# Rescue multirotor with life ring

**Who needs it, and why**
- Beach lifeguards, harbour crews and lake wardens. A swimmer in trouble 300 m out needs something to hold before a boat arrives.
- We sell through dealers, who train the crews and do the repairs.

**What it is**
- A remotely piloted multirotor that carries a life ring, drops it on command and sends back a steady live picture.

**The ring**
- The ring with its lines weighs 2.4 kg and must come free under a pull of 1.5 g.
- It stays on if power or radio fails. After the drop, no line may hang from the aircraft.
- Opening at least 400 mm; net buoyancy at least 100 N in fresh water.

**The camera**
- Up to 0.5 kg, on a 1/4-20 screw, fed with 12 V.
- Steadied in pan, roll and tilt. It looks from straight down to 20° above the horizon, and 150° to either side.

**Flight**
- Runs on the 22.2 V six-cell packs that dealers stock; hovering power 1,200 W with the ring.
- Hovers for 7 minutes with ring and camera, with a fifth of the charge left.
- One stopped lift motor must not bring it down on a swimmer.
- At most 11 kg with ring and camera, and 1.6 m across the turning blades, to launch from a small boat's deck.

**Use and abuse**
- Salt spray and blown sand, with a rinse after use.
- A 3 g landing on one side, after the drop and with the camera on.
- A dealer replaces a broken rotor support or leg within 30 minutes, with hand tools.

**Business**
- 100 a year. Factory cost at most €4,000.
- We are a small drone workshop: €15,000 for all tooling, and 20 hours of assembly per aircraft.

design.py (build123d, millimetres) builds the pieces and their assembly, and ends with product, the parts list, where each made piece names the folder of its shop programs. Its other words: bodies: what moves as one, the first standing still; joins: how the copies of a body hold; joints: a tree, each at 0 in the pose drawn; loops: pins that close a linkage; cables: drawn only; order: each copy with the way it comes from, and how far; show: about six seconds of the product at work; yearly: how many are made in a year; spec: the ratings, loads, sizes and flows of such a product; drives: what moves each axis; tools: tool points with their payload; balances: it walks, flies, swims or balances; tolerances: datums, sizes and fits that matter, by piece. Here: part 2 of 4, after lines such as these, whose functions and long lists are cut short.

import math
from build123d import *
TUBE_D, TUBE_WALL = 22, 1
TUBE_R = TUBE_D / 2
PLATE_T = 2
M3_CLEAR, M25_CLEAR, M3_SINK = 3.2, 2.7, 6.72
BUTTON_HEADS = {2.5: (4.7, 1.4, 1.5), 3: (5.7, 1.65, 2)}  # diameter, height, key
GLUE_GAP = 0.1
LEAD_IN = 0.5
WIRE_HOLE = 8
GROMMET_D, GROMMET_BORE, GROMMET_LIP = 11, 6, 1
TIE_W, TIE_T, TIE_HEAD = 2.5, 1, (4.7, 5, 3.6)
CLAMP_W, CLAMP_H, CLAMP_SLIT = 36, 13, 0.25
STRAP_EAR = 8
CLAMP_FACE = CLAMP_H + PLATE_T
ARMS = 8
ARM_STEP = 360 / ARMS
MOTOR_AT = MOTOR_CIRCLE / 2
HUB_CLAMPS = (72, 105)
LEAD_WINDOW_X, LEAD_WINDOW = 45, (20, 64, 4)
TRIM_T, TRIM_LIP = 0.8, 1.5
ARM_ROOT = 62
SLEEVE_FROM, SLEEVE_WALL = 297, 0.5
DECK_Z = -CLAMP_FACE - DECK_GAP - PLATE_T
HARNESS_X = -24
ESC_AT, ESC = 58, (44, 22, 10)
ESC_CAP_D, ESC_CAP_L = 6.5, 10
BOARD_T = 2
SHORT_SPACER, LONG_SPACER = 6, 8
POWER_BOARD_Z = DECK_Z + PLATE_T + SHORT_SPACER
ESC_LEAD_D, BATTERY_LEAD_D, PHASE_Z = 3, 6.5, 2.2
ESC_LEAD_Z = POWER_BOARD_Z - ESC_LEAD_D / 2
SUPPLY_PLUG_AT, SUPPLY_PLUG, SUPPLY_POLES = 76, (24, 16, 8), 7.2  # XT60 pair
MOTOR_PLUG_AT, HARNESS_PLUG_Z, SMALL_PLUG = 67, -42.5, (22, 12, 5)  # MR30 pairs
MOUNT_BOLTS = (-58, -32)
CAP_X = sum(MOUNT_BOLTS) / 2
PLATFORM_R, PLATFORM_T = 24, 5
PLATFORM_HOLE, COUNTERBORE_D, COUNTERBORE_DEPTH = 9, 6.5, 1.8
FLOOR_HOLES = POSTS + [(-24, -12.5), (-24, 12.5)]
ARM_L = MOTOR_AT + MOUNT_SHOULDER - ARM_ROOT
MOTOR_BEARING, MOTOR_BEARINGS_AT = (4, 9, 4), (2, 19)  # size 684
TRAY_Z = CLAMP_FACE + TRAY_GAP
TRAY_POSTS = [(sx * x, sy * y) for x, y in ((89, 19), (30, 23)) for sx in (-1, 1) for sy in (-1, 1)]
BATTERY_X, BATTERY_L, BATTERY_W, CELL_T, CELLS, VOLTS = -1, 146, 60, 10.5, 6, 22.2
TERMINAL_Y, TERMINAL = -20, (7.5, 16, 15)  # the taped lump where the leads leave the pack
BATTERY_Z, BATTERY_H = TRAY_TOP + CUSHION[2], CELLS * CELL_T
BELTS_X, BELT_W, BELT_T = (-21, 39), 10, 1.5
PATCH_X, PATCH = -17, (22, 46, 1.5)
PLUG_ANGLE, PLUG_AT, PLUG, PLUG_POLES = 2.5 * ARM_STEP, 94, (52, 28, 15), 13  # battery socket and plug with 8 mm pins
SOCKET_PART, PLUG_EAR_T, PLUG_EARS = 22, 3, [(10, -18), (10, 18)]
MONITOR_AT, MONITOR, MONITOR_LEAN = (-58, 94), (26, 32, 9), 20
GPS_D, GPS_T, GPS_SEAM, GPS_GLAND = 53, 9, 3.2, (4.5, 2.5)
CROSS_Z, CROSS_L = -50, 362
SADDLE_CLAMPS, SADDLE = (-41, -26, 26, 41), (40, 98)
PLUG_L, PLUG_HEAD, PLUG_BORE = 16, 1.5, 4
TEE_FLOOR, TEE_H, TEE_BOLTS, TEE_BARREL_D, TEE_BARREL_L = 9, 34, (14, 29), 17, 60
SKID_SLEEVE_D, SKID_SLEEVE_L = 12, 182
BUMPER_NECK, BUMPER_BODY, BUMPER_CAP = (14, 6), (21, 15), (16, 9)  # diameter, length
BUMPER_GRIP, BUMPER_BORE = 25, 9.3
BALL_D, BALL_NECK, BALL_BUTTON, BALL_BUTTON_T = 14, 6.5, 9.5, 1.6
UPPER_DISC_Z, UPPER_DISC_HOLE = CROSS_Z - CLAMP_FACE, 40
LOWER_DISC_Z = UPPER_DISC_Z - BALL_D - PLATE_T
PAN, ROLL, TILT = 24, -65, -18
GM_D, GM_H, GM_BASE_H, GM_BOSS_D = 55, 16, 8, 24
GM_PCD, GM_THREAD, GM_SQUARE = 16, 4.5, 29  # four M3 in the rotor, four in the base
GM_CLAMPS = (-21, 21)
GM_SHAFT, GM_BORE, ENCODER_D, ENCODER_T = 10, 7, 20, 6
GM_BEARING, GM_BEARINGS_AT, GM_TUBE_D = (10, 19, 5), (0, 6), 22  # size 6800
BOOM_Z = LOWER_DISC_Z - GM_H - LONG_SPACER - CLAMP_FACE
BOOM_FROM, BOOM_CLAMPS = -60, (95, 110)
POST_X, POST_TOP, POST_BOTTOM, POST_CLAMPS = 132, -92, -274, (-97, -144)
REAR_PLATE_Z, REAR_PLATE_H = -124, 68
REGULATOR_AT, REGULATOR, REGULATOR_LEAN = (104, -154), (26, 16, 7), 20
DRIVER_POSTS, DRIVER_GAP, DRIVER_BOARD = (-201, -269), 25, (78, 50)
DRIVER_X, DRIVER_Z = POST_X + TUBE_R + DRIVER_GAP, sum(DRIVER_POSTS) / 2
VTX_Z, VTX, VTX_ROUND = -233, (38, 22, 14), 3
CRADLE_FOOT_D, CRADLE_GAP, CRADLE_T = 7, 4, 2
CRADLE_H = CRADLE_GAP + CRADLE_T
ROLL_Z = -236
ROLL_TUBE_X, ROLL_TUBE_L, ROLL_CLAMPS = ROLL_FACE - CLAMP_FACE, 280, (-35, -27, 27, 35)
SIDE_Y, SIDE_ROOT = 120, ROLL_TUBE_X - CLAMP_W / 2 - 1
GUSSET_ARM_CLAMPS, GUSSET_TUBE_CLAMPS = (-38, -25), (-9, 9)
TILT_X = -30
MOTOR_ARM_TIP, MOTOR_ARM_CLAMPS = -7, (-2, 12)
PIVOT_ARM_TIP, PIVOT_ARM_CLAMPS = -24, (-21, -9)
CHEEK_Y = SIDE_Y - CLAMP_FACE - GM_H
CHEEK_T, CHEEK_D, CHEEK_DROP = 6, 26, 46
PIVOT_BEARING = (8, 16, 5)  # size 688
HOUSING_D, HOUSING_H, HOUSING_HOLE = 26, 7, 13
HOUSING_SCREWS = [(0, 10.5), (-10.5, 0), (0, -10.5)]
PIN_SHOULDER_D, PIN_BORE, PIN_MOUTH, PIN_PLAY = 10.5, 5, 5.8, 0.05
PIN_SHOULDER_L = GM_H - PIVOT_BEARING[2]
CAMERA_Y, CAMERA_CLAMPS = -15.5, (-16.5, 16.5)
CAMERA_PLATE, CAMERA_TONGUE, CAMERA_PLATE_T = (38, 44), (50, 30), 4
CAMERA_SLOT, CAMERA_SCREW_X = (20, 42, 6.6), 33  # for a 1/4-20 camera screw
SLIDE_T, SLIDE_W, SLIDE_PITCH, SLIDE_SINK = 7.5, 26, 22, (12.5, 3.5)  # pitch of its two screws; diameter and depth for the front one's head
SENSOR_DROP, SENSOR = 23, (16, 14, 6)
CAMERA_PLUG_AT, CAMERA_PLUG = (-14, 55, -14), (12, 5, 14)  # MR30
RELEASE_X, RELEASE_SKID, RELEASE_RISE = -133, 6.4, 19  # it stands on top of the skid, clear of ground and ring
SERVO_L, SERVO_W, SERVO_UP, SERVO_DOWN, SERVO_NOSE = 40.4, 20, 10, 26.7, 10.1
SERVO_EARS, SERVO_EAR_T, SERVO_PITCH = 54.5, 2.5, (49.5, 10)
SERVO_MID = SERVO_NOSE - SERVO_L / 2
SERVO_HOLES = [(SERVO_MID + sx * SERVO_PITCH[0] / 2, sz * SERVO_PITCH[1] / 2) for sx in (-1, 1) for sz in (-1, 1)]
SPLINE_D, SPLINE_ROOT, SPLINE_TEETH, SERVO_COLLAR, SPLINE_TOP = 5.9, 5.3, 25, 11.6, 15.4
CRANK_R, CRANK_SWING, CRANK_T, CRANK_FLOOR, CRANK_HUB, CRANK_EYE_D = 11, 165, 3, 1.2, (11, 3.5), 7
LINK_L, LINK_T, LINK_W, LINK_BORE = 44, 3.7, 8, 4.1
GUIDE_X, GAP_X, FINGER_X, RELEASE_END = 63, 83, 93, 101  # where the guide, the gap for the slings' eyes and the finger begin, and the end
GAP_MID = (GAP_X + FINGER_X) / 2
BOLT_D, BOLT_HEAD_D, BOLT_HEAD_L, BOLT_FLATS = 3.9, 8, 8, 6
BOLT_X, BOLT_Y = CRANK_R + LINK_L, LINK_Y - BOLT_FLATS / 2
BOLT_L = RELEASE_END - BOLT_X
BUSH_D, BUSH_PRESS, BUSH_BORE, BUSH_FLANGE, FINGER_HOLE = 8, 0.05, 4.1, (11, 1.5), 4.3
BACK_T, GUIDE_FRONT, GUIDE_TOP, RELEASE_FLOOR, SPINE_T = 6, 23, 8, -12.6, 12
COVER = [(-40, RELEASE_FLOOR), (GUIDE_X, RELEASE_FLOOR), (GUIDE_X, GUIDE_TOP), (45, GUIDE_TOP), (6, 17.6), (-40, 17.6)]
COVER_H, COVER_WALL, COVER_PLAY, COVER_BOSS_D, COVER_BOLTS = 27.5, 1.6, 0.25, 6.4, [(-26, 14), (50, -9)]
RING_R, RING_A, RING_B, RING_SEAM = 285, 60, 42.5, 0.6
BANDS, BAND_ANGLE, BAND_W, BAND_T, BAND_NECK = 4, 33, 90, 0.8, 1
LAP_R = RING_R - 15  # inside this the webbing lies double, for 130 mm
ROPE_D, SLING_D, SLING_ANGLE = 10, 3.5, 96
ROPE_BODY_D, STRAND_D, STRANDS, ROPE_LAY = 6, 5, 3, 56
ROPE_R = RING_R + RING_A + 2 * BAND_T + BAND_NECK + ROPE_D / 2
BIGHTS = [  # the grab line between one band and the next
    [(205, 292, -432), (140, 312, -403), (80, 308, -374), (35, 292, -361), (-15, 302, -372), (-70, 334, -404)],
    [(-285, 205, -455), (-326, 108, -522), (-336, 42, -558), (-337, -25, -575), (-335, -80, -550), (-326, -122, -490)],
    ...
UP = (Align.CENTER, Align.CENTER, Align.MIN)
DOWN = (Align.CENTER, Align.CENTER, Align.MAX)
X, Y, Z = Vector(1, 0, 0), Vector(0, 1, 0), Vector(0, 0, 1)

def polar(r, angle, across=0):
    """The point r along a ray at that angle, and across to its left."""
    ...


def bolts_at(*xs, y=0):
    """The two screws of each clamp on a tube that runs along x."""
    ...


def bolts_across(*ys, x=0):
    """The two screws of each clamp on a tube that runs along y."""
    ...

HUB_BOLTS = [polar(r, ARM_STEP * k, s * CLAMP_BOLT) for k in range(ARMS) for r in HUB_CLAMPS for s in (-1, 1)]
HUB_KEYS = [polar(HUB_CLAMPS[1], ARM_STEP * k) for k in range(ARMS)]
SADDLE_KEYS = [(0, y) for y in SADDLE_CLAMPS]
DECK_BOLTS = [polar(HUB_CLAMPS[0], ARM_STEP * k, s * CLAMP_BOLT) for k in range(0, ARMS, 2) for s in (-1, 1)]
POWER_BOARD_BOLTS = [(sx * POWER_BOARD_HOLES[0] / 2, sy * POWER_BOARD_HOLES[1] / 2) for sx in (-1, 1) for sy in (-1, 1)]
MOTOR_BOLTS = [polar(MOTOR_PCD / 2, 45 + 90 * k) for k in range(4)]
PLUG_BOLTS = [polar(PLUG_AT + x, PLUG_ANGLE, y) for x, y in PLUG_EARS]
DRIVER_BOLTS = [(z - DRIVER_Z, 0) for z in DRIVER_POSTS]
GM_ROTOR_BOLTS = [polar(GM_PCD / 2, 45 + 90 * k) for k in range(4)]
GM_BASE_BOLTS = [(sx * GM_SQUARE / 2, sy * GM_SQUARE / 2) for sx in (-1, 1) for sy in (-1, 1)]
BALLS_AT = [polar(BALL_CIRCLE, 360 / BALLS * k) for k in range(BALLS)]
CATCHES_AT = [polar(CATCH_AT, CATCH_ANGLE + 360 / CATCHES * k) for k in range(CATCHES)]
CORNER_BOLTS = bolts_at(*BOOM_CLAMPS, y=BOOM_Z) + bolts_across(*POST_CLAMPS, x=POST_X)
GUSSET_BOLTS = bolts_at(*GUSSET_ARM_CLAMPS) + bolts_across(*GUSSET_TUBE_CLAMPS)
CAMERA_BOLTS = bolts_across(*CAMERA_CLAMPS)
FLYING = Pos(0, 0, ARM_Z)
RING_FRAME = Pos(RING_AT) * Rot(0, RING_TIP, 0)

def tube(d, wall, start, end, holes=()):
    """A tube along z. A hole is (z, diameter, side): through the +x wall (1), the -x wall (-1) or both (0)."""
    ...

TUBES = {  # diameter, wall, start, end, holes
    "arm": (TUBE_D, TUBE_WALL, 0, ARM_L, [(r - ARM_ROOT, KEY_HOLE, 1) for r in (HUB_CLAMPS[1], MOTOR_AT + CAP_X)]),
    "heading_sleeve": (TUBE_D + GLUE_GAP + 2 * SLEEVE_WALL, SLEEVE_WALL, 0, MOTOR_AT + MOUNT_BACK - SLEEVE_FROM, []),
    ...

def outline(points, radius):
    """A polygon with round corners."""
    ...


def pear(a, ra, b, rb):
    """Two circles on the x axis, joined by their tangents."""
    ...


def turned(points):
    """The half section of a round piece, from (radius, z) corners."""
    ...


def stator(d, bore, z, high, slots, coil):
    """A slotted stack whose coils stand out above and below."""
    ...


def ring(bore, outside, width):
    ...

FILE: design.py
def make_bumper():
    body, cap = BUMPER_NECK[1] + BUMPER_BODY[1], BUMPER_NECK[1] + BUMPER_BODY[1] + BUMPER_CAP[1]
    with BuildPart() as bumper:
        revolve(turned([(BUMPER_BORE / 2 + LEAD_IN, 0), (BUMPER_NECK[0] / 2, 0), (BUMPER_NECK[0] / 2 + 0.2, BUMPER_NECK[1] - 2), (BUMPER_BODY[0] / 2, BUMPER_NECK[1] + 2),
                        (BUMPER_BODY[0] / 2, body - 2), (BUMPER_CAP[0] / 2 + 0.2, body), (BUMPER_CAP[0] / 2, cap - 2), (BUMPER_CAP[0] / 2 - 2, cap), (0, cap),
                        (0, BUMPER_GRIP), (BUMPER_BORE / 2, BUMPER_GRIP), (BUMPER_BORE / 2, LEAD_IN)]), Axis.Z)
        fillet([e for e in bumper.edges().filter_by(GeomType.CIRCLE) if e.radius > BUMPER_CAP[0] / 2 - 2.1 and e.center().Z > 1], 1.5)
    return bumper.part


# Gimbal

PIN_R = (PIVOT_BEARING[0] - PIN_PLAY) / 2
PIVOT_PIN = [(PIN_R - LEAD_IN, -CHEEK_T), (PIN_R, LEAD_IN - CHEEK_T), (PIN_R, 0), (PIN_SHOULDER_D / 2, 0),
             (PIN_SHOULDER_D / 2, PIN_SHOULDER_L), (PIN_R, PIN_SHOULDER_L), (PIN_R, GM_H + 1 - LEAD_IN), (PIN_R - LEAD_IN, GM_H + 1)]
HOUSING_BORE = [(PIVOT_BEARING[1] / 2 + 0.3, 0), (PIVOT_BEARING[1] / 2, 0.3), (PIVOT_BEARING[1] / 2, PIVOT_BEARING[2]), (HOUSING_HOLE / 2, PIVOT_BEARING[2]), (HOUSING_HOLE / 2, HOUSING_H)]


def make_tilt_cheek():
    with BuildPart() as cheek:
        with BuildSketch():
            SlotCenterPoint((0, -CHEEK_DROP / 2), (0, 0), CHEEK_D)
        extrude(amount=CHEEK_T / 2, both=True)
        Hole(PIVOT_BEARING[0] / 2)
        with Locations((0, -CHEEK_DROP)):
            Hole(TUBE_R + GLUE_GAP / 2)
        with Locations(GM_ROTOR_BOLTS):
            Hole(M3_CLEAR / 2)
    return cheek.part


def make_pivot_pin():
    """Its bore, with a chamfer at each mouth, is the bush for the camera's wires."""
    mouth = (PIN_MOUTH - PIN_BORE) / 2
    with BuildPart() as pin:
        revolve(turned([(PIN_BORE / 2, mouth - CHEEK_T), (PIN_MOUTH / 2, -CHEEK_T), *PIVOT_PIN, (PIN_MOUTH / 2, GM_H + 1), (PIN_BORE / 2, GM_H + 1 - mouth)]), Axis.Z)
    return pin.part


def make_bearing_housing():
    with BuildPart() as housing:
        revolve(turned([*HOUSING_BORE, (HOUSING_D / 2 - LEAD_IN, HOUSING_H), (HOUSING_D / 2, HOUSING_H - LEAD_IN), (HOUSING_D / 2, 0)]), Axis.Z)
        with Locations(HOUSING_SCREWS):
            Hole(2.5 / 2)
    return housing.part


def make_camera_plate():
    side = [(-CAMERA_PLATE[0] / 2, CAMERA_PLATE[1] / 2), (CAMERA_PLATE[0] / 2, CAMERA_PLATE[1] / 2), (CAMERA_PLATE[0] / 2 + 7, CAMERA_TONGUE[1] / 2), (CAMERA_TONGUE[0], CAMERA_TONGUE[1] / 2)]
    with BuildPart() as plate:
        extrude(outline(side + [(x, -y) for x, y in side[::-1]], 3.5), CAMERA_PLATE_T)
        with BuildSketch():
            with Locations(((CAMERA_SLOT[0] + CAMERA_SLOT[1]) / 2, 0)):
                SlotCenterToCenter(CAMERA_SLOT[1] - CAMERA_SLOT[0], CAMERA_SLOT[2])
        extrude(amount=CAMERA_PLATE_T, mode=Mode.SUBTRACT)
        with Locations([(x, y, CAMERA_PLATE_T) for x, y in CAMERA_BOLTS]):
            CounterSinkHole(M3_CLEAR / 2, M3_SINK / 2, counter_sink_angle=90)
    return plate.part


def make_slide_plate():
    """Brings the camera's screw forward to the tilt axis. Its head lies sunk in the underside; the screw in the camera plate's slot holds the tapped hole."""
    with BuildPart() as plate:
        with BuildSketch():
            with Locations((SLIDE_PITCH / 2, 0)):
                RectangleRounded(SLIDE_PITCH + 20, SLIDE_W, 4)
        extrude(amount=SLIDE_T)
        Hole(CAMERA_SLOT[2] / 2)
        Cylinder(SLIDE_SINK[0] / 2, SLIDE_SINK[1], align=UP, mode=Mode.SUBTRACT)
        with Locations((SLIDE_PITCH, 0)):
            Hole(6.35 / 2)
    return plate.part


def make_transmitter_cradle():
    """A bridge on the gimbal board's two screws, which keeps the transmitter and its tie off the circuit."""
    middle, end = VTX_Z - DRIVER_Z, DRIVER_BOLTS[0][0] + CRADLE_FOOT_D / 2 + 0.5
    side = [(-end, CRADLE_FOOT_D / 2), (middle - VTX[0] / 2, VTX[1] / 2), (middle + VTX[0] / 2, VTX[1] / 2), (end, CRADLE_FOOT_D / 2)]
    bridge = outline(side + [(x, -y) for x, y in side[::-1]], 3)
    with BuildPart() as cradle:
        with BuildSketch(Plane.XY.offset(CRADLE_GAP)):
            add(bridge)
        extrude(amount=CRADLE_T)
        with Locations(DRIVER_BOLTS):
            Cylinder(CRADLE_FOOT_D / 2, CRADLE_GAP, align=UP)
            Hole(M3_CLEAR / 2 + GLUE_GAP)
    return cradle.part


def make_gimbal_motor_base():
    with BuildPart() as base:
        revolve(turned([(GM_BEARING[1] / 2, 0), (GM_D / 2 - 0.5, 0), (GM_D / 2, 0.5), (GM_D / 2, GM_BASE_H), (GM_D / 2 - 1.5, GM_BASE_H), (GM_D / 2 - 1.5, 5), (GM_TUBE_D / 2, 5),
                        (GM_TUBE_D / 2, 11), (GM_BEARING[1] / 2, 11)]), Axis.Z)
        with Locations(GM_BASE_BOLTS):
            Hole(3 / 2)
    return base.part


def make_gimbal_motor_windings():
    with BuildPart() as windings:
        add(stator(GM_D - 8, GM_TUBE_D, 6.5, 5, 24, 1))
        with Locations((0, 0, 11)):
            Cylinder(GM_BOSS_D / 2 + 0.5, 3, align=UP, mode=Mode.SUBTRACT)
    return windings.part


def make_gimbal_motor_rotor():
    gap, top = (GM_D - 8) / 2 + 0.3, GM_H - 1
    with BuildPart() as rotor:
        revolve(turned([(GM_BORE / 2, 1 - ENCODER_T), (GM_SHAFT / 2, 1 - ENCODER_T), (GM_SHAFT / 2, GM_H - GM_THREAD), (GM_BOSS_D / 2, GM_H - GM_THREAD), (GM_BOSS_D / 2, top - 1.5),
                        (gap, top - 1.5), (gap, 6), (GM_D / 2 - 2, 6), (GM_D / 2 - 2, GM_BASE_H + 0.5), (GM_D / 2, GM_BASE_H + 0.5), (GM_D / 2, top - 0.7), (GM_D / 2 - 0.7, top),
                        (GM_BOSS_D / 2, top), (GM_BOSS_D / 2, GM_H), (GM_BORE / 2, GM_H)]), Axis.Z)
        with BuildSketch(Plane.XY.offset(top)):
            with PolarLocations((gap + GM_BOSS_D / 2) / 2, 6):
                SlotOverall(14, 8, rotation=90)  # windows over the windings
        extrude(amount=-1.5, mode=Mode.SUBTRACT)
        with Locations(GM_ROTOR_BOLTS):
            Hole(3 / 2)
    return rotor.part


def make_gimbal_motor_bearing():
    return ring(GM_BEARING[0] + 0.06, *GM_BEARING[1:])


def make_gimbal_motor_encoder():
    with BuildPart() as encoder:
        Cylinder(ENCODER_D / 2, ENCODER_T, align=DOWN)
        Cylinder(GM_SHAFT / 2 + 0.3, ENCODER_T - 0.8, align=DOWN, mode=Mode.SUBTRACT)
        Hole(GM_BORE / 2)
    return encoder.part


def make_damper_ball():
    half, top = BALL_D / 2, BALL_D / 2 + PLATE_T
    with BuildPart() as ball:
        with BuildSketch(Plane.XZ):
            with BuildLine():
                ThreePointArc((BALL_BUTTON / 2, -half), (BALL_D / 2, 0), (BALL_BUTTON / 2, half))
                for s in (-1, 1):
                    Polyline((BALL_BUTTON / 2, s * half), (BALL_NECK / 2, s * half), (BALL_NECK / 2, s * top), (BALL_BUTTON / 2, s * top),
                             (BALL_NECK / 2, s * (top + BALL_BUTTON_T)), (2, s * (top + BALL_BUTTON_T)), (2, 0))
            make_face()
        revolve(axis=Axis.Z)
    return ball.part


# Release

SPLINE = [polar((SPLINE_ROOT if k % 2 else SPLINE_D) / 2, 180 / SPLINE_TEETH * k) for k in range(2 * SPLINE_TEETH)]  # 25-tooth servo spline
RELEASE_BOLT = [(BOLT_HEAD_D / 2 - LEAD_IN, -BOLT_HEAD_L / 2), (BOLT_HEAD_D / 2, LEAD_IN - BOLT_HEAD_L / 2), (BOLT_HEAD_D / 2, BOLT_HEAD_L / 2), (BOLT_D / 2, BOLT_HEAD_L / 2),
                (BOLT_D / 2, BOLT_L - 1), (BOLT_D / 2 - 0.75, BOLT_L)]
BUSH_L, BUSH_R, BUSH_MOUTH = GAP_X - GUIDE_X, (BUSH_D + BUSH_PRESS) / 2, BUSH_BORE + 2 * LEAD_IN
GUIDE_BUSH = [(BUSH_FLANGE[0] / 2, -BUSH_FLANGE[1]), (BUSH_FLANGE[0] / 2, 0), (BUSH_R, 0), (BUSH_R, BUSH_L - LEAD_IN), (BUSH_R - LEAD_IN, BUSH_L)]


def make_release_body():
    """A back plate for the servo, and a guide and a finger on either side of the gap; each of the two has an eye that is bonded on the skid's sleeve."""
    back = outline(COVER, 3)
    with BuildPart() as body:
        with BuildSketch(Plane.XZ):
            add(back)
            with Locations((GUIDE_X, RELEASE_FLOOR)):
                Rectangle(BACK_T, GUIDE_TOP - RELEASE_FLOOR, align=(Align.MAX, Align.MIN))
            with Locations((SERVO_MID, 0)):
                Rectangle(SERVO_L + 2 * COVER_PLAY, SERVO_W + 2 * COVER_PLAY, mode=Mode.SUBTRACT)
            with Locations(SERVO_HOLES + COVER_BOLTS):
                Circle(M3_CLEAR / 2 + GLUE_GAP, mode=Mode.SUBTRACT)
        extrude(amount=BACK_T)
        with BuildSketch(Plane.YZ.offset(GUIDE_X)) as section:
            with Locations((-BACK_T, RELEASE_FLOOR)):
                Rectangle(BACK_T + GUIDE_FRONT, GUIDE_TOP - RELEASE_FLOOR, align=(Align.MIN, Align.MIN))
            fillet(section.vertices().group_by(Axis.X)[-1], 2)
            with Locations((RELEASE_SKID, -RELEASE_RISE)):
                Circle(TEE_BARREL_D / 2)
                Rectangle(TEE_BARREL_D, RELEASE_RISE, align=(Align.CENTER, Align.MIN))
                Circle(SKID_SLEEVE_D / 2 + GLUE_GAP, mode=Mode.SUBTRACT)
        extrude(amount=RELEASE_END - GUIDE_X)
        with Locations((GAP_MID, SPINE_T - BACK_T, 0)):
            Box(FINGER_X - GAP_X, GUIDE_FRONT, 4 * RELEASE_RISE, align=(Align.CENTER, Align.MIN, Align.CENTER), mode=Mode.SUBTRACT)
        with Locations((GAP_MID, 0, RELEASE_FLOOR)):
            Box(FINGER_X - GAP_X, 2 * GUIDE_FRONT, RELEASE_RISE, align=DOWN, mode=Mode.SUBTRACT)
        for x, d, length in ((GUIDE_X, BUSH_D, BUSH_L), (FINGER_X, FINGER_HOLE, RELEASE_END - FINGER_X)):
            with Locations(Plane(origin=(x, BOLT_Y, 0), z_dir=X)):
                Cylinder(d / 2, length, align=UP, mode=Mode.SUBTRACT)
                Cone(d / 2 + LEAD_IN, d / 2, LEAD_IN, align=UP, mode=Mode.SUBTRACT)
    return body.part


def make_release_cover():
    """Keeps sand and spray from crank and link; its end wall holds the guide bush in by the flange."""
    outside, end_wall = outline(COVER, 3), 2 * COVER_WALL
    with BuildPart() as cover:
        with BuildSketch(Plane.XZ):
            add(outside)
        extrude(amount=-COVER_H)
        with BuildSketch(Plane.XZ):
            add(outside)
            offset(amount=-COVER_WALL)
            with Locations((GUIDE_X, 0)):
                Rectangle(2 * end_wall, 2 * COVER_H, mode=Mode.SUBTRACT)
            with Locations(COVER_BOLTS):
                Circle(COVER_BOSS_D / 2, mode=Mode.SUBTRACT)
        extrude(amount=COVER_WALL - COVER_H, mode=Mode.SUBTRACT)
        for d, depth in ((BUSH_FLANGE[0], COVER_WALL), (BUSH_BORE, end_wall)):
            with BuildSketch(Plane.YZ.offset(GUIDE_X)):
                SlotCenterToCenter(2 * BOLT_Y, d + 2 * COVER_PLAY)
            extrude(amount=-depth, mode=Mode.SUBTRACT)
        with Locations(Plane.XZ):
            with Locations(COVER_BOLTS):
                Hole(M3_CLEAR / 2 + GLUE_GAP)
    return cover.part


def make_guide_bush():
    with BuildPart() as bush:
        revolve(turned([(BUSH_BORE / 2, LEAD_IN - BUSH_FLANGE[1]), (BUSH_MOUTH / 2, -BUSH_FLANGE[1]), *GUIDE_BUSH, (BUSH_BORE / 2, BUSH_L)]), Axis.Z)
    return bush.part


def make_release_crank():
    """A bought servo arm, whose screw's head lies sunk under the link."""
    with BuildPart() as crank:
        extrude(pear(0, CRANK_HUB[0] / 2, CRANK_R, CRANK_EYE_D / 2), CRANK_T, dir=Z)
        Cylinder(CRANK_HUB[0] / 2, CRANK_HUB[1], align=DOWN)
        with BuildSketch():
            Polygon(*SPLINE, align=None)
        extrude(amount=-CRANK_HUB[1], mode=Mode.SUBTRACT)
        with Locations((0, 0, CRANK_T)):
            CounterBoreHole(M3_CLEAR / 2, COUNTERBORE_D / 2, CRANK_T - CRANK_FLOOR)
        with Locations((CRANK_R, 0)):
            Hole(3 / 2)
    return crank.part


def make_release_link():
    with BuildPart() as link:
        with BuildSketch():
            SlotCenterToCenter(LINK_L, LINK_W)
        extrude(amount=LINK_T / 2, both=True)
        with GridLocations(LINK_L, 0, 2, 1):
            Hole(LINK_BORE / 2)
    return link.part


def make_release_pin():
    with BuildPart() as pin:
        revolve(turned([(0, -BOLT_HEAD_L / 2), *RELEASE_BOLT, (0, BOLT_L)]), Axis.Z)
        with GridLocations(BOLT_FLATS + 2, 0, 2, 1):
            Box(2, BOLT_HEAD_D, BOLT_HEAD_L, mode=Mode.SUBTRACT)
        with Locations(Plane.YZ):
            Hole(3 / 2)
    return pin.part


def make_servo_case():
    with BuildPart() as case:
        with Locations((SERVO_MID, 0, (SERVO_UP - SERVO_DOWN) / 2)):
            Box(SERVO_L, SERVO_W, SERVO_UP + SERVO_DOWN)
        fillet(case.edges().filter_by(Axis.Z), 1)
        with BuildSketch():
            with Locations((SERVO_MID, 0)):
                RectangleRounded(SERVO_EARS, SERVO_W, 1.6)
            with Locations(SERVO_HOLES):
                Circle(2.2, mode=Mode.SUBTRACT)
        extrude(amount=SERVO_EAR_T)
        Cylinder(6.5, SERVO_COLLAR, align=UP)
        with Locations((0, 0, SERVO_COLLAR)):
            Cylinder(SPLINE_D / 2 + 0.05, 4, align=DOWN, mode=Mode.SUBTRACT)
    return case.part


def make_servo_output():
    with BuildPart() as output:
        with Locations((0, 0, SERVO_COLLAR)):
            Cylinder(SPLINE_D / 2, 3.9, align=DOWN)
        with BuildSketch(Plane.XY.offset(SERVO_COLLAR)):
            Polygon(*SPLINE, align=None)
        extrude(amount=SPLINE_TOP - SERVO_COLLAR)
        with Locations((0, 0, SPLINE_TOP)):
            Cylinder(3 / 2, 6, align=DOWN, mode=Mode.SUBTRACT)
    return output.part


# Life ring


def ring_section():
    """With the bead that the mould's parting leaves round the outside."""
    with BuildSketch(Plane.XZ) as section:
        with Locations((RING_R, 0)):
            Ellipse(RING_A, RING_B)
        with Locations((RING_R + RING_A, 0)):
            Circle(RING_SEAM)
    return section.sketch


def make_ring():
    with BuildPart() as float_:
        revolve(ring_section(), Axis.Z)
    return float_.part


def make_band():
    """One strip of webbing, unbroken round ring and grab line: two rows of stitches close the line's pocket, and its ends are lapped and sewn inside the ring."""
    with BuildPart() as band:
        with BuildSketch(Plane.XZ):
            with Locations((RING_R, 0)):
                Ellipse(RING_A + 2 * BAND_T, RING_B + 2 * BAND_T)
            Rectangle(2 * LAP_R, 4 * RING_B, mode=Mode.INTERSECT)
            with Locations((RING_R, 0)):
                Ellipse(RING_A + BAND_T, RING_B + BAND_T)
            with Locations((ROPE_R, 0)):
                Rectangle(ROPE_D, 2 * BAND_T + RING_SEAM, align=(Align.MAX, Align.CENTER))
                Circle(ROPE_D / 2 + BAND_T)
                Circle(ROPE_D / 2, mode=Mode.SUBTRACT)
        revolve(axis=Axis.Z)
        revolve(ring_section(), Axis.Z, mode=Mode.SUBTRACT)
        Box(2 * ROPE_R, BAND_W, 4 * RING_B, align=(Align.MIN, Align.CENTER, Align.CENTER), mode=Mode.INTERSECT)
    return band.part


def in_band(k, share):
    """A point of the grab line in a band, whose edges are at shares -1 and 1."""
    angle = BAND_ANGLE + 360 / BANDS * k + share * math.degrees(BAND_W / 2 / ROPE_R)
    return (RING_FRAME * Pos(*polar(ROPE_R + (ROPE_D - ROPE_BODY_D) / 2, angle))).position


def grab_line_path():
    """From its splice in the first band through the others, with a bight between each and the next."""
    points = [in_band(0, 0.02)]
    for k, bight in enumerate(BIGHTS):
        points += [*(in_band(k, s) for s in (0.5, 1, 1.25)), *map(Vector, bight), *(in_band(k + 1, s) for s in (-1.25, -1, -0.5, -0.02))]
    return Edge.make_spline(points)


def arcs_along(path, pairs):
    """Pairs of tangent arcs in place of a spline."""
    arcs = []
    for start, end in ((k / pairs, (k + 1) / pairs) for k in range(pairs)):
        a, b, u, v = path @ start, path @ end, path % start, path % end
        ahead, chord = (b - a).dot(u + v), (b - a).length
        reach = chord**2 / (ahead + math.sqrt(ahead**2 + 2 * (1 - u.dot(v)) * chord**2))
        first = Edge.make_tangent_arc(a, u, (a + b + (u - v) * reach) / 2)
        arcs += [first, Edge.make_tangent_arc(first @ 1, first % 1, b)]
    return Wire(arcs)


def make_grab_line():
    """The rope's middle; its three strands are laid round it with the other cords."""
    path = arcs_along(grab_line_path(), 96)
    with BuildPart() as rope:
        with BuildSketch(Plane(path @ 0, z_dir=path % 0)):
            Circle(ROPE_BODY_D / 2)
        sweep(path=path)
    return rope.part


# Bought electronics, by their outsides


def case(length, width, height, corner=2, edge=0.8):
    with BuildPart() as box:
        with BuildSketch():
            RectangleRounded(length, width, corner)
        extrude(amount=height)
        fillet(box.edges().group_by(Axis.Z)[-1], edge)
    return box.part


def make_speed_controller():
    with BuildPart() as esc:
        add(case(*ESC, edge=1.5))
        with Locations(Plane.YZ.offset(ESC[0] / 2)):
            with Locations([(s * (ESC_CAP_D + 0.5) / 2, ESC[2] / 2) for s in (-1, 1)]):
                Cylinder(ESC_CAP_D / 2, ESC_CAP_L, align=UP)
    return esc.part


def make_battery():
    with BuildPart() as battery:
        with BuildSketch(Plane.YZ):
            with Locations([(0, CELL_T * (k + 0.5)) for k in range(CELLS)]):
                RectangleRounded(BATTERY_W, CELL_T, 1.5)
        extrude(amount=BATTERY_L / 2 - 3, both=True)
        with BuildSketch(Plane.XZ):  # taped ends
            with Locations([(s * (BATTERY_L / 2 - 3), BATTERY_H / 2) for s in (-1, 1)]):
                RectangleRounded(6, BATTERY_H, 2.5)
        extrude(amount=BATTERY_W / 2, both=True)
        with BuildSketch(Plane.XZ.offset(-TERMINAL_Y)):
            with Locations((BATTERY_L / 2, BATTERY_H + 2 - TERMINAL[2] / 2)):
                RectangleRounded(2 * TERMINAL[0], TERMINAL[2], 3)
        extrude(amount=TERMINAL[1] / 2, both=True)
    return battery.part


def make_battery_strap():
    high = BATTERY_Z + BATTERY_H - TRAY_Z
    with BuildPart() as strap:
        with BuildSketch(Plane.YZ):
            with Locations((0, high / 2)):
                RectangleRounded(BATTERY_W + 2 * BELT_T, high + 2 * BELT_T, 1.5 + BELT_T)
                RectangleRounded(BATTERY_W, high, 1.5, mode=Mode.SUBTRACT)
        extrude(amount=BELT_W / 2, both=True)
    return strap.part


def make_strap_patch():
    """The hook patch on which the front strap's tail is laid."""
    with BuildPart() as patch:
        Box(*PATCH, align=UP)
        with Locations((BELTS_X[0] - PATCH_X, 0)):
            Box(BELT_W, PATCH[1], PATCH[2], align=UP, mode=Mode.SUBTRACT)
        with Locations((0, 0, PATCH[2])):
            Box(*PATCH[:2], 0.8, align=UP)
    return patch.part


def make_cell_monitor():
    with BuildPart() as monitor:
        add(case(*MONITOR[:2], MONITOR[2] - 4, edge=0.5))
        with Locations((0, -2, 0)):
            Box(MONITOR[0] - 4, 14, MONITOR[2], align=UP)  # display
        with Locations([(s * 6, MONITOR[1] / 2 - 5, 0) for s in (-1, 1)]):
            Cylinder(5.5, MONITOR[2] + 1, align=UP)  # buzzers
        with Locations((0, -MONITOR[1] / 2 - 2, 1)):
            Box(18, 8, 4, align=UP)  # balance plug
    return monitor.part


def plug_pair(length, width, height, seam=0):
    """A plug in its socket, drawn as one with the seam between them."""
    with BuildPart() as pair:
        add(case(length, width, height, corner=1))
        with BuildSketch(Plane.YZ.offset(seam)):
            with Locations((0, height / 2)):
                Rectangle(width, height)
                Rectangle(width - 1, height - 1, mode=Mode.SUBTRACT)
        extrude(amount=0.4, mode=Mode.SUBTRACT)
    return pair.part


def make_battery_plug():
    """The socket, from x = 0, has ears for two screws; the plug beyond it has finger grips."""
    pair = plug_pair(*PLUG, seam=SOCKET_PART - PLUG[0] / 2)
    with BuildPart() as plug:
        with Locations((PLUG[0] / 2, 0)):
            add(pair)
        with BuildSketch():
            SlotCenterPoint((PLUG_EARS[0][0], 0), PLUG_EARS[0], 8)
        extrude(amount=PLUG_EAR_T)
        with Locations(PLUG_EARS):
            Hole(M3_CLEAR / 2)
        with Locations(((SOCKET_PART + PLUG[0]) / 2, 0, PLUG[2])):
            with GridLocations(4, 0, 5, 1):
                Box(1, PLUG[1], 1, mode=Mode.SUBTRACT)
    return plug.part


def make_gps():
    with BuildPart() as puck:
        Cylinder(GPS_D / 2, GPS_T, align=UP)
        fillet(puck.edges().group_by(Axis.Z)[-1], 5)
        chamfer(puck.edges().group_by(Axis.Z)[0], 1.5)
        with BuildSketch(Plane.XY.offset(GPS_SEAM)):  # between lid and base
            Circle(GPS_D / 2)
            Circle(GPS_D / 2 - 0.5, mode=Mode.SUBTRACT)
        extrude(amount=0.25, both=True, mode=Mode.SUBTRACT)
        with Locations(Plane.YZ.offset(-GPS_D / 2)):
            with Locations((0, GPS_SEAM)):
                Cylinder(GPS_GLAND[0] / 2, 2 * GPS_GLAND[1])
    return puck.part


def make_video_transmitter():
    with BuildPart() as transmitter:
        add(case(*VTX, corner=4, edge=VTX_ROUND))
        with Locations(Plane.YZ.offset(VTX[0] / 2)):
            with Locations((0, VTX[2] / 2)):
                Cylinder(6.35 / 2, 8, align=UP)  # SMA socket; the ground station's matching aerial goes on it before the battery is plugged in
        with Locations((-VTX[0] / 2 - 3, 0, VTX[2] / 2)):
            Box(8, 10, 5)  # plug
    return transmitter.part


def make_transmitter_tie():
    """Round the transmitter and its cradle's bridge."""
    deep = CRADLE_T + VTX[2]
    with BuildSketch() as inside:
        Rectangle(VTX[1], deep, align=(Align.CENTER, Align.MIN))
        fillet(inside.vertices().group_by(Axis.Y)[-1], VTX_ROUND)
    with BuildPart() as tie:
        with BuildSketch(Plane.YZ):
            add(inside.sketch)
            offset(amount=TIE_T)
            add(inside.sketch, mode=Mode.SUBTRACT)
        extrude(amount=TIE_W / 2, both=True)
        with Locations((0, 0, deep + TIE_T / 2)):
            Box(*TIE_HEAD, align=UP)
    return tie.part


# Ties and guards for the cables


def make_lead_tie(r, lead_d):
    """Round a tube along z, and round a lead on its +x side."""
    outside, inside = [pear(0, r + more, r + lead_d / 2, lead_d / 2 + more) for more in (TIE_T, 0)]
    with BuildPart() as tie:
        with BuildSketch():
            add(outside)
            add(inside, mode=Mode.SUBTRACT)
        extrude(amount=TIE_W / 2, both=True)
        with Locations(Plane.YZ.offset(r + lead_d + TIE_T / 4)):
            Box(*TIE_HEAD, align=UP)
    return tie.part


def make_grommet():
    with BuildPart() as grommet:
        Cylinder(WIRE_HOLE / 2, PLATE_T, align=UP)
        with Locations((0, 0, -GROMMET_LIP), (0, 0, PLATE_T)):
            Cylinder(GROMMET_D / 2, GROMMET_LIP, align=UP)
        Hole(GROMMET_BORE / 2)
    return grommet.part


def make_tube_grommet():
    """As it lies in the +x wall of a tube along z."""
    wall = tube(TUBE_D, TUBE_WALL, -GROMMET_D, GROMMET_D, [(0, WIRE_HOLE, 1)])
    lips = tube(TUBE_D + 2 * GROMMET_LIP, TUBE_WALL + 2 * GROMMET_LIP, -GROMMET_D, GROMMET_D, [])
    with BuildPart() as grommet:
        with BuildSketch(Plane.YZ):
            Circle(GROMMET_D / 2)
            Circle(GROMMET_BORE / 2, mode=Mode.SUBTRACT)
        extrude(amount=TUBE_D)
        add(lips, mode=Mode.INTERSECT)
        add(wall, mode=Mode.SUBTRACT)
    return grommet.part


def make_edge_trim():
    """Lines a lead window of the top plate, whose cut edge is sharp and conducts."""
    with BuildPart() as trim:
        for z, high, more in ((0, PLATE_T, 0), (-TRIM_T, TRIM_T, TRIM_LIP), (PLATE_T, TRIM_T, TRIM_LIP)):
            with BuildSketch(Plane.XY.offset(z)):
                for grown, mode in ((more, Mode.ADD), (-TRIM_T, Mode.SUBTRACT)):
                    RectangleRounded(LEAD_WINDOW[0] + 2 * grown, LEAD_WINDOW[1] + 2 * grown, LEAD_WINDOW[2] + grown, mode=mode)
            extrude(amount=high)
    return trim.part


# Standard parts


def make_screw(d, length):
    """ISO 7380 button head."""
    head, high, key = BUTTON_HEADS[d]
    with BuildPart() as screw:
        revolve(turned([(0, -length), (0.38 * d, -length), (d / 2, 0.12 * d - length), (d / 2, 0), (head / 2, 0), (head / 2, 0.15 * high), (0.42 * head, 0.6 * high), (0.26 * head, high), (0, high)]), Axis.Z)
        with BuildSketch(Plane.XY.offset(high)):
            RegularPolygon(key / 2, 6, major_radius=False)
        extrude(amount=-0.65 * high, mode=Mode.SUBTRACT)
    return screw.part


def make_cap_screw(length):
    """ISO 4762, M3."""
    with BuildPart() as screw:
        revolve(turned([(0, -length), (1.15, -length), (1.5, 0.36 - length), (1.5, 0), (2.75, 0), (2.75, 2.7), (2.5, 3), (0, 3)]), Axis.Z)
        with BuildSketch(Plane.XY.offset(3)):
            RegularPolygon(2.5 / 2, 6, major_radius=False)
        extrude(amount=-1.65, mode=Mode.SUBTRACT)
    return screw.part


def make_flat_screw(length):
    """ISO 10642, M3."""
    with BuildPart() as screw:
        revolve(turned([(0, -length), (1.15, -length), (1.5, 0.36 - length), (1.5, -1.86), (3.36, 0), (0, 0)]), Axis.Z)
        with BuildSketch():
            RegularPolygon(2 / 2, 6, major_radius=False)
        extrude(amount=-1.2, mode=Mode.SUBTRACT)
    return screw.part


def make_lock_nut(d):
    """ISO 10511."""
    flats, steel, high = {3: (5.5, 2.4, 4), 4: (7, 3.2, 5)}[d]
    with BuildPart() as nut:
        with BuildSketch():
            RegularPolygon(flats / 2, 6, major_radius=False)
        extrude(amount=steel)
        Cylinder(0.46 * flats, high, align=UP)
        Hole(d / 2)
    return nut.part


def make_standoff(length):
    with BuildPart() as standoff:
        with BuildSketch():
            RegularPolygon(5.5 / 2, 6, major_radius=False, rotation=30)
        extrude(amount=length)
        with Locations((0, 0, 0), (0, 0, length - min(8, length / 2))):
            Cylinder(3 / 2, min(8, length / 2), align=UP, mode=Mode.SUBTRACT)
    return standoff.part


def make_shoulder_screw(d, length, thread, tip, head, high):
    """Its origin is where the shoulder ends and the thread begins."""
    r = d / 2 - 0.01
    with BuildPart() as screw:
        revolve(turned([(0, -tip), (thread / 2, -tip), (thread / 2, 0), (r, 0), (r, length), (head / 2, length), (head / 2, length + high), (0, length + high)]), Axis.Z)
        with BuildSketch(Plane.XY.offset(length + high)):
            RegularPolygon(d / 4, 6, major_radius=False)
        extrude(amount=-0.6 * high, mode=Mode.SUBTRACT)
    return screw.part


def make_camera_screw():
    with BuildPart() as screw:
        Cylinder(6, 3, align=UP)
        chamfer(screw.edges().group_by(Axis.Z)[-1], 0.6)
        Cylinder(6.35 / 2, CAMERA_PLATE_T + 5, align=DOWN)
        with Locations((0, 0, 3)):
            Box(14, 1.4, 3, rotation=(0, 0, 50), mode=Mode.SUBTRACT)
    return screw.part


def make_camera_nut():
    """Keeps the screw while no camera is fitted."""
    with BuildPart() as nut:
        with BuildSketch():
            RegularPolygon(11.1 / 2, 6, major_radius=False)
        extrude(amount=4)
        Hole(6.35 / 2)
    return nut.part


# Where each copy stands, what holds it, and the order in which it goes on.
# Screws in tapped metal go in with medium threadlocker; the others have lock nuts or run in nylon. Bonded seats take epoxy.

PLACES, BODIES, JOINS, ORDER, JOINTS, DRIVES, CABLES = {}, {"frame": []}, [], [], [], [], []
SCREWS = {}
open_steps = [ORDER]


def facing(point, way, across=None):
    """A place whose z points that way."""
    return Location(Plane(origin=point, x_dir=across, z_dir=way))


def point(frame, *xyz):
    return [round(v, 3) for v in (FLYING * frame * Pos(*xyz)).position]


def heading(frame, way):
    return [round(v, 6) for v in (frame * Pos(way.normalized())).position - frame.position]


def fit(piece, place, body="frame"):
    PLACES.setdefault(piece, []).append(FLYING * place)
    name = f"{piece}-{len(PLACES[piece])}"
    BODIES.setdefault(body, []).append(name)
    return name


def put(names, frame=Location(), way=None, travel=40, **more):
    step = {"put": names if isinstance(names, list) else [names], **more}
    if way is not None:
        step.update({"from": heading(frame, way), "travel": travel})
    open_steps[-1].append(step)
    return names


def mount(piece, frame, place, way=None, travel=40, body="frame"):
    """Fits one copy, as a step of its own."""
    return put(fit(piece, frame * place, body), frame, way, travel)


def feed_in(name, frame, *moves):
    """Puts a copy that comes in round a corner; the moves run from its place outward."""
    put(name, path=[[round(v * move.length, 3) for v in heading(frame, move)] for move in moves])


def begin(group):
    open_steps[-1].append({"group": group, "steps": []})
    open_steps.append(open_steps[-1][-1]["steps"])


def finish(frame, way, travel):
    open_steps.pop()
    put("@" + open_steps[-1][-1]["group"], frame, way, travel)


def join(how, first, *others):
    JOINS.extend([first, other, how] for other in others)


def screws(d, length, frame, holes, z, side, body="frame"):
    """Screws whose heads bear on the level z of frame, from above (side 1) or below."""
    piece = f"Screw M{d}x{length}"
    SCREWS[piece] = d, length
    return put([fit(piece, frame * facing((x, y, z), Z * side, X), body) for x, y in holes], frame, Z * side, length + 2)


def stack(piece, frame, holes, z, side, body="frame", across=X, travel=10):
    """Nuts, spacers or standoffs that stand on the level z of frame."""
    return put([fit(piece, frame * facing((x, y, z), Z * side, across), body) for x, y in holes], frame, Z * side, travel)


def halves(piece, frame, stations, side, body="frame"):
    """Clamp halves above (side 1) or below a tube that runs along frame's x."""
    return put([fit(piece, frame * facing((x, 0, 0), X, Y * side), body) for x in stations], frame, Z * side, 15)

def squeeze(tube_, *clamps):
    join("clamp", tube_, *[name for some in clamps for name in some])


def saddle(plate, frame, stations, body, turn=Location()):
    """A plate with its tapped clamp halves screwed under it."""
    mount(plate, frame, Pos(0, 0, CLAMP_H) * turn, body=body)
    clamps = put([fit("Tapped clamp", frame * facing((x, 0, 0), X, Y), body) for x in stations], frame, -Z, 15)
    screws(3, 8, frame, bolts_at(*stations), CLAMP_FACE, 1, body)
    return clamps


def strap(tube_, clamps, frame, stations, body):
    """Straps that draw a tube into tapped clamp halves."""
    squeeze(tube_, clamps, halves("Clamp strap", frame, stations, -1, body))
    screws(3, 14, frame, bolts_at(*stations), -STRAP_EAR, -1, body)


def tape(first, *others):
    join("glue", first, *others)


def wired_tube(piece, holes, place, body):
    """A tube with a grommet buttoned into each of its wire holes."""
    name = mount(piece, place, Location(), body=body)
    for z, size, side in holes:
        for turn in {1: [0], -1: [180], 0: [0, 180]}[side] if size == WIRE_HOLE else []:
            join("snap", name, mount("Tube grommet", place * Pos(0, 0, z) * Rot(0, 0, turn), Location(), X, 6, body))
    return name


def tie_lead(tube_, place, piece="Lead tie"):
    join("tie", put(fit(piece, place), in_place="tied"), tube_)


def drive(name, on, moves, frame, way, by, rated, peak, speed, limits=None):
    JOINTS.append({"name": name, "type": "hinge", "on": on, "moves": moves, "at": point(frame, 0, 0, 0), "axis": heading(frame, way), **({"range": limits} if limits else {})})
    DRIVES.append({"joint": name, "by": by, "rated": rated, "peak": peak, "speed": speed, "brake": False})


def gimbal_motor(frame, turn, base_body, rotor_body, way=None):
    base = fit("Gimbal motor base", frame, base_body)
    inside = [fit("Gimbal motor windings", frame, base_body), fit("Gimbal motor encoder", frame, base_body)]
    inside += [fit("Gimbal motor bearing", frame * Pos(0, 0, z), base_body) for z in GM_BEARINGS_AT]
    rotor = fit("Gimbal motor rotor", frame * Rot(0, 0, turn), rotor_body)
    put([base, *inside, rotor], frame, way, 15)
    return [base, rotor]


HUB = Location()
ALONG_X = facing((0, 0, 0), X, Z)
QUARTER = Rot(0, 0, 90)
ARM_FRAMES = [Rot(0, 0, ARM_STEP * k) for k in range(ARMS)]
TIPS = [frame * Pos(MOTOR_AT, 0, 0) for frame in ARM_FRAMES]
MARKED_ARM = 5
CLAMP_KIND = ("Gold clamp", "Wide clamp")

# Hub: it is built upside down on the tray's posts, with the 32 screws as studs that locate each clamp half; their nuts are left one turn slack
top_plate = mount("Top plate", HUB, Pos(0, 0, CLAMP_H))
stack("Standoff M3x25", HUB, TRAY_POSTS, CLAMP_FACE, 1)
screws(3, 6, HUB, TRAY_POSTS, CLAMP_H, -1)
for s in (-1, 1):
    join("snap", top_plate, mount("Edge trim", HUB, Pos(s * LEAD_WINDOW_X, 0, CLAMP_H), Z, 6))  # a U-section pushed on the edge, drawn as a closed loop
screws(3, 35, HUB, HUB_BOLTS, CLAMP_FACE, 1)
upper, lower = [[put([fit(CLAMP_KIND[k % 2], frame * facing((r, 0, 0), X, Y * side)) for r in HUB_CLAMPS], HUB, -Z, 35) for k, frame in enumerate(ARM_FRAMES)] for side in (1, -1)]
mount("Bottom plate", HUB, Pos(0, 0, -CLAMP_FACE), -Z, 10)
for k, frame in enumerate(ARM_FRAMES):
    stack("Lock nut M3", frame, bolts_at(*HUB_CLAMPS[1 - k % 2:]), -CLAMP_FACE, -1)
    if k % 2 == 0:
        stack("Standoff M3x12", frame, bolts_at(HUB_CLAMPS[0]), -CLAMP_FACE, -1, across=Y)

# Arms: each slides into its two clamps; a key screw at either end sets its length and stands its motor upright, and then the nuts are tightened
arms = []
for k, (frame, tip) in enumerate(zip(ARM_FRAMES, TIPS)):
    rotor, colour = f"rotor {k + 1}", "Orange" if k == MARKED_ARM else "Black"
    begin(f"arm {k + 1}")
    bracket = mount(f"{colour} motor mount", tip, Location())
    base, bell = fit("Motor base", tip), fit(("Right-hand motor bell", "Left-hand motor bell")[k % 2], tip, rotor)
    put([base, fit("Motor windings", tip), *[fit("Motor bearing", tip * Pos(0, 0, z)) for z in MOTOR_BEARINGS_AT], bell], tip, Z, 10)
    drive(rotor, "frame", rotor, tip, Z * (-1) ** k, [base, bell], 0.35, 0.5, 43200)
    screws(3, 8, tip, MOTOR_BOLTS, COUNTERBORE_DEPTH - PLATFORM_T, -1)
    mount(f"{colour} mount floor", tip, Pos(0, 0, -CLAMP_H), -Z, 10)
    screws(2.5, 6, tip, FLOOR_HOLES, -CLAMP_H, -1)
    arms.append(mount("Arm", frame, Pos(ARM_ROOT, 0, 0) * ALONG_X, -X))
    cap = mount(f"{colour} mount cap", tip, facing((CAP_X, 0, 0), X, Y), Z, 15)
    screws(3, 6, tip, [(CAP_X, 0)], CLAMP_H, 1)
    screws(3, 16, tip, bolts_at(*MOUNT_BOLTS), STRAP_EAR, 1)
    squeeze(arms[k], [bracket, cap])
    if k == MARKED_ARM:
        join("glue", mount("Heading sleeve", frame, Pos(SLEEVE_FROM, 0, 0) * ALONG_X, -X, ARM_L), arms[k])
    finish(frame, X, 60)
    screws(3, 6, HUB, [HUB_KEYS[k]], CLAMP_FACE, 1)
    squeeze(arms[k], lower[k], upper[k])
for frame in ARM_FRAMES:
    tape("Bottom plate-1", mount("Speed controller", frame, facing((ESC_AT + ESC[0] / 2, 0, -CLAMP_FACE), -Z, X), -Z, 15))
    # The motor's plug is joined under the bottom plate's opening, and pushed back into the arm
    feed_in(fit("Three-pole plug", frame * Pos(MOTOR_PLUG_AT, 0, PHASE_Z - SMALL_PLUG[2] / 2)), frame, X * -45, Z * -40)

# Deck, with the power board above it and the cross tube below. All leads are soldered to the board on the bench, and are plugged once the deck is on.
# Eight key screws hold the cross tube against a dragging skid.
DECK = Rot(0, 0, 180)
CROSS = Pos(0, 0, CROSS_Z) * QUARTER
BAYS = [frame * Rot(0, 0, ARM_STEP / 2) for frame in ARM_FRAMES]
begin("deck")
deck = mount("Deck plate", DECK, Pos(0, 0, DECK_Z))
join("snap", deck, mount("Grommet", DECK, Pos(HARNESS_X, 0, DECK_Z), Z, 6))
stack("Cap screw M3x45", HUB, bolts_across(*SADDLE_CLAMPS), DECK_Z + PLATE_T, 1, travel=47)
stack("Spacer 6", HUB, bolts_across(*SADDLE_CLAMPS), DECK_Z, -1, travel=50)
begin("saddle")
mount("Saddle plate", HUB, Pos(0, 0, CROSS_Z + CLAMP_H))
above = put([fit("Wide clamp", CROSS * facing((y, 0, 0), X, Y)) for y in SADDLE_CLAMPS], HUB, -Z, 15)
screws(3, 6, HUB, SADDLE_KEYS, CROSS_Z + CLAMP_FACE, 1)
finish(HUB, -Z, 50)
cross_tube = mount("Cross tube", CROSS, ALONG_X, -Z)
begin("dampers")
upper_disc = mount("Upper disc", HUB, Pos(0, 0, UPPER_DISC_Z))
below = put([fit("Wide clamp", CROSS * facing((y, 0, 0), X, -Y)) for y in SADDLE_CLAMPS], HUB, Z, 15)
screws(3, 6, HUB, SADDLE_KEYS, UPPER_DISC_Z, -1)
stack("Standoff M3x20", HUB, CATCHES_AT, UPPER_DISC_Z, -1)
screws(3, 8, HUB, CATCHES_AT, UPPER_DISC_Z + PLATE_T, 1)
balls = [mount("Damper ball", HUB, Pos(x, y, UPPER_DISC_Z - BALL_D / 2), -Z, 8) for x, y in BALLS_AT]
finish(HUB, -Z, 30)
stack("Lock nut M3", HUB, bolts_across(*SADDLE_CLAMPS), UPPER_DISC_Z, -1)
squeeze(cross_tube, above, below)
join("snap", upper_disc, *balls)
stack("Spacer 6", HUB, POWER_BOARD_BOLTS, DECK_Z + PLATE_T, 1)
mount("Power board", DECK, Pos(0, 0, POWER_BOARD_Z), Z, 10)
screws(3, 16, HUB, POWER_BOARD_BOLTS, POWER_BOARD_Z + BOARD_T, 1)
stack("Lock nut M3", HUB, POWER_BOARD_BOLTS, DECK_Z, -1)
for s in (-1, 1):
    join("glue", cross_tube, mount("Tube plug", CROSS, facing((s * (CROSS_L / 2 + PLUG_HEAD), 0, 0), X * -s), X * s, 20))
finish(HUB, -Z, 30)
screws(3, 8, HUB, DECK_BOLTS, DECK_Z, -1)
for bay in BAYS:
    mount("Supply plug", bay, Pos(SUPPLY_PLUG_AT, 0, ESC_LEAD_Z - SUPPLY_PLUG[2] / 2), X, 50)
mount("Three-pole plug", DECK, facing((HARNESS_X + SMALL_PLUG[2] / 2, 0, HARNESS_PLUG_Z), -X, Z), -X, 15)
PLUG_ON = Rot(0, 0, PLUG_ANGLE) * Pos(PLUG_AT, 0, CLAMP_FACE)
mount("Battery plug", PLUG_ON, Location(), Z, 20)  # the socket comes up through a lead window and is screwed down; the plug stands out past the rim, free to the hand
screws(3, 10, HUB, PLUG_BOLTS, CLAMP_FACE + PLUG_EAR_T, 1)
for x, y in PLUG_BOLTS:
    feed_in(fit("Lock nut M3", facing((x, y, CLAMP_H), -Z, X)), PLUG_ON, Z * -8, X * 50)

# Gimbal
GIMBAL = Rot(0, 0, PAN)
BOOM = GIMBAL * Pos(0, 0, BOOM_Z)
ROLLED = GIMBAL * Pos(0, 0, ROLL_Z) * Rot(ROLL, 0, 0)
TILTED = ROLLED * Pos(TILT_X, 0, 0) * Rot(0, TILT, 0)
SIDE_ON = GIMBAL * Location(Plane.XZ)
POST = GIMBAL * facing((POST_X, 0, ROLL_Z), -X, Z)
ROLL_TUBE = ROLLED * facing((ROLL_TUBE_X, 0, 0), X, Y)
DRIVER = GIMBAL * facing((DRIVER_X + BOARD_T, 0, DRIVER_Z), -X, Z)
CAMERA = TILTED * Pos(0, CAMERA_Y, -CHEEK_DROP)

begin("gimbal")
pan_motor = gimbal_motor(GIMBAL * Pos(0, 0, LOWER_DISC_Z - GM_H), -PAN, "pan", "frame")
lower_disc = mount("Lower disc", HUB, Pos(0, 0, LOWER_DISC_Z), Z, 10)
screws(3, 6, HUB, GM_ROTOR_BOLTS, LOWER_DISC_Z + PLATE_T, 1)
join("snap", lower_disc, *balls)
stack("Spacer 8", BOOM, GM_BASE_BOLTS, CLAMP_FACE + LONG_SPACER, -1, "pan")
begin("boom plate")
clamps = saddle("Boom plate", BOOM, GM_CLAMPS, "pan")
finish(BOOM, -Z, 15)
screws(3, 14, BOOM, GM_BASE_BOLTS, CLAMP_H, -1, "pan")
begin("boom")
boom = wired_tube("Boom", TUBES["boom"][-1], BOOM * ALONG_X, "pan")
finish(BOOM, -Z, 20)
strap(boom, clamps, BOOM, GM_CLAMPS, "pan")

begin("post")
clamps = saddle("Post plate", POST, GM_CLAMPS, "pan")
stack("Spacer 8", POST, GM_BASE_BOLTS, CLAMP_FACE, 1, "pan")
ROLL_MOTOR = POST * Pos(0, 0, CLAMP_FACE + LONG_SPACER)
roll_motor = gimbal_motor(ROLL_MOTOR, -ROLL, "pan", "roll", Z)
screws(3, 14, POST, GM_BASE_BOLTS, CLAMP_H, -1, "pan")
begin("post tube")
post = wired_tube("Post", TUBES["post"][-1], GIMBAL * Pos(POST_X, 0, 0), "pan")
DRIVER_HOLES = [(z - ROLL_Z, 0) for z in DRIVER_POSTS]
stack("Nylon standoff M3x25", POST, DRIVER_HOLES, -TUBE_R, -1, "pan")
HEAD_SEAT = math.sqrt((TUBE_R - TUBE_WALL) ** 2 - (BUTTON_HEADS[3][0] / 2) ** 2)  # these heads pass the near wall, and bear inside the far one
stack("Screw M3x8", POST, DRIVER_HOLES, -HEAD_SEAT, 1, "pan", travel=TUBE_D + 10)
finish(GIMBAL, X, 20)
strap(post, clamps, POST, GM_CLAMPS, "pan")
finish(GIMBAL, X, 30)
for side in (1, -1):
    along_boom, along_post = SIDE_ON * Pos(0, BOOM_Z, 0), SIDE_ON * Pos(POST_X, 0, 0) * QUARTER
    squeeze(boom, halves("Narrow clamp", along_boom, BOOM_CLAMPS, side, "pan"))
    post_clamps = halves("Narrow clamp", along_post, POST_CLAMPS, side, "pan")
    squeeze(post, post_clamps)
    corner_plate = mount("Corner plate", SIDE_ON, Pos(0, 0, CLAMP_H if side > 0 else -CLAMP_FACE), Z * side, 10, "pan")
screws(3, 35, SIDE_ON, CORNER_BOLTS, CLAMP_FACE, 1, "pan")
stack("Lock nut M3", SIDE_ON, CORNER_BOLTS, -CLAMP_FACE, -1, "pan")
join("glue", mount("Rear plate", GIMBAL, facing((POST_X + CLAMP_W / 2, 0, REAR_PLATE_Z), X, Z), X, 10, "pan"), *post_clamps)
REGULATOR_ON = SIDE_ON * Pos(*REGULATOR_AT, -CLAMP_FACE) * Rot(0, 0, -REGULATOR_LEAN) * facing((0, 0, 0), -Z, X)
tape(corner_plate, mount("Camera regulator", REGULATOR_ON, Location(), Z, 10, "pan"))
mount("Gimbal board", DRIVER, Location(), -Z, 10, "pan")
CRADLE = DRIVER * facing((0, 0, 0), -Z, X)
cradle = mount("Transmitter cradle", CRADLE, Location(), Z, 10, "pan")
screws(3, 14, CRADLE, DRIVER_BOLTS, CRADLE_H, 1, "pan")
VTX_ON = GIMBAL * facing((DRIVER_X + BOARD_T + CRADLE_H, 0, VTX_Z), X, -Z)
transmitter = mount("Video transmitter", VTX_ON, Location(), Z, 10, "pan")
tape(cradle, transmitter)
join("tie", put(fit("Transmitter tie", VTX_ON * Pos(0, 0, -CRADLE_T), "pan"), in_place="tied"), cradle, transmitter)

begin("roll plate")
roll_clamps = saddle("Roll plate", ROLL_TUBE, ROLL_CLAMPS, "roll", QUARTER)
finish(ROLL_TUBE, -Z, 15)
screws(3, 6, ROLL_TUBE, GM_ROTOR_BOLTS, CLAMP_H, -1, "roll")
begin("roll frame")
roll_tube = wired_tube("Roll tube", TUBES["roll_tube"][-1], ROLL_TUBE * ALONG_X, "roll")


def side_arm_frame(side):
    """Along a side arm, about the tilt axis; z points inward."""
    return ROLLED * facing((TILT_X, side * SIDE_Y, 0), Y * -side, X)


def corner_joint(side, side_arm):
    joint = ROLLED * Pos(ROLL_TUBE_X, side * SIDE_Y, 0)
    for face in (1, -1):
        squeeze(side_arm, halves("Narrow clamp", joint, GUSSET_ARM_CLAMPS, face, "roll"))
        squeeze(roll_tube, halves("Narrow clamp", joint * QUARTER, GUSSET_TUBE_CLAMPS, face, "roll"))
        mount("Gusset", joint, Pos(0, 0, CLAMP_H if face > 0 else -CLAMP_FACE), Z * face, 10, "roll")
    screws(3, 35, joint, GUSSET_BOLTS, -CLAMP_FACE, -1, "roll")
    stack("Lock nut M3", joint, GUSSET_BOLTS, CLAMP_FACE, 1, "roll")


begin("tilt frame")
MOTOR_SIDE, stations = side_arm_frame(1), [x - TILT_X for x in MOTOR_ARM_CLAMPS]
TILT_MOTOR = MOTOR_SIDE * Pos(0, 0, CLAMP_FACE)
CHEEKS = [TILTED * facing((0, s * (CHEEK_Y - CHEEK_T / 2), 0), -Y, X) for s in (1, -1)]
clamps = saddle("Tilt motor plate", MOTOR_SIDE, stations, "roll")
tilt_motor = gimbal_motor(TILT_MOTOR, -TILT, "roll", "tilt", Z)
screws(3, 6, MOTOR_SIDE, GM_BASE_BOLTS, CLAMP_H, -1, "roll")
motor_arm = mount("Motor arm", MOTOR_SIDE, Pos(-TILT_X, 0, 0) * ALONG_X, -Z, 20, "roll")
strap(motor_arm, clamps, MOTOR_SIDE, stations[1:], "roll")
squeeze(motor_arm, halves("Narrow clamp", MOTOR_SIDE, stations[:1], -1, "roll"))
mount("Encoder guard", MOTOR_SIDE, Pos(0, 0, -CLAMP_FACE), -Z, 10, "roll")
screws(3, 20, MOTOR_SIDE, bolts_at(stations[0]), -CLAMP_FACE, -1, "roll")
motor_cheek = mount("Tilt cheek", CHEEKS[0], Location(), Z, 10, "tilt")
screws(3, 10, CHEEKS[0], GM_ROTOR_BOLTS, CHEEK_T / 2, 1, "tilt")
camera_tube = mount("Camera tube", TILTED, facing((0, 0, -CHEEK_DROP), Y, X), -Y, 15, "tilt")
begin("pivot cheek")
pivot_cheek = mount("Tilt cheek", CHEEKS[1], Location(), body="tilt")
pivot_pin = mount("Pivot pin", CHEEKS[1], Pos(0, 0, CHEEK_T / 2), Z, 10, "tilt")
SENSOR_ON = CHEEKS[1] * facing((0, -SENSOR_DROP, -CHEEK_T / 2), -Z, X)
tape(pivot_cheek, mount("Camera sensor", SENSOR_ON, Location(), Z, 10, "tilt"))
finish(TILTED, -Y, 15)
join("glue", camera_tube, motor_cheek, pivot_cheek)
join("glue", pivot_pin, pivot_cheek)
begin("camera plate")
mount("Camera plate", CAMERA, Pos(0, 0, CLAMP_H), body="tilt")
clamps = put([fit("Tapped clamp", CAMERA * QUARTER * facing((y, 0, 0), X, Y), "tilt") for y in CAMERA_CLAMPS], CAMERA, -Z, 15)
stack("Flat screw M3x10", CAMERA, CAMERA_BOLTS, CLAMP_H + CAMERA_PLATE_T, 1, "tilt", travel=12)
SLIDE = CAMERA * Pos(CAMERA_SCREW_X - SLIDE_PITCH, 0, CLAMP_H + CAMERA_PLATE_T)
begin("slide plate")
mount("Slide plate", SLIDE, Location(), body="tilt")
stack("Camera screw", SLIDE, [(0, 0)], SLIDE_SINK[1], -1, "tilt", travel=14)
stack("Camera nut", SLIDE, [(0, 0)], SLIDE_T, 1, "tilt")
finish(SLIDE, Z, 20)
stack("Camera screw", CAMERA, [(CAMERA_SCREW_X, 0)], CLAMP_H, -1, "tilt", travel=12)
finish(CAMERA, Z, 20)
strap(camera_tube, clamps, CAMERA * QUARTER, CAMERA_CLAMPS, "tilt")
CAMERA_PLUG_ON = TILTED * Pos(CAMERA_PLUG_AT) * facing((0, 0, 0), Y, X) * Rot(0, -20, 0)
mount("Camera plug", CAMERA_PLUG_ON, Location(), -X, 20, "tilt")

begin("pivot arm")
PIVOT_SIDE, stations = side_arm_frame(-1), [x - TILT_X for x in PIVOT_ARM_CLAMPS]
clamps = saddle("Pivot plate", PIVOT_SIDE, stations, "roll")
begin("pivot bearing")
mount("Bearing housing", PIVOT_SIDE, Pos(0, 0, CLAMP_FACE), body="roll")
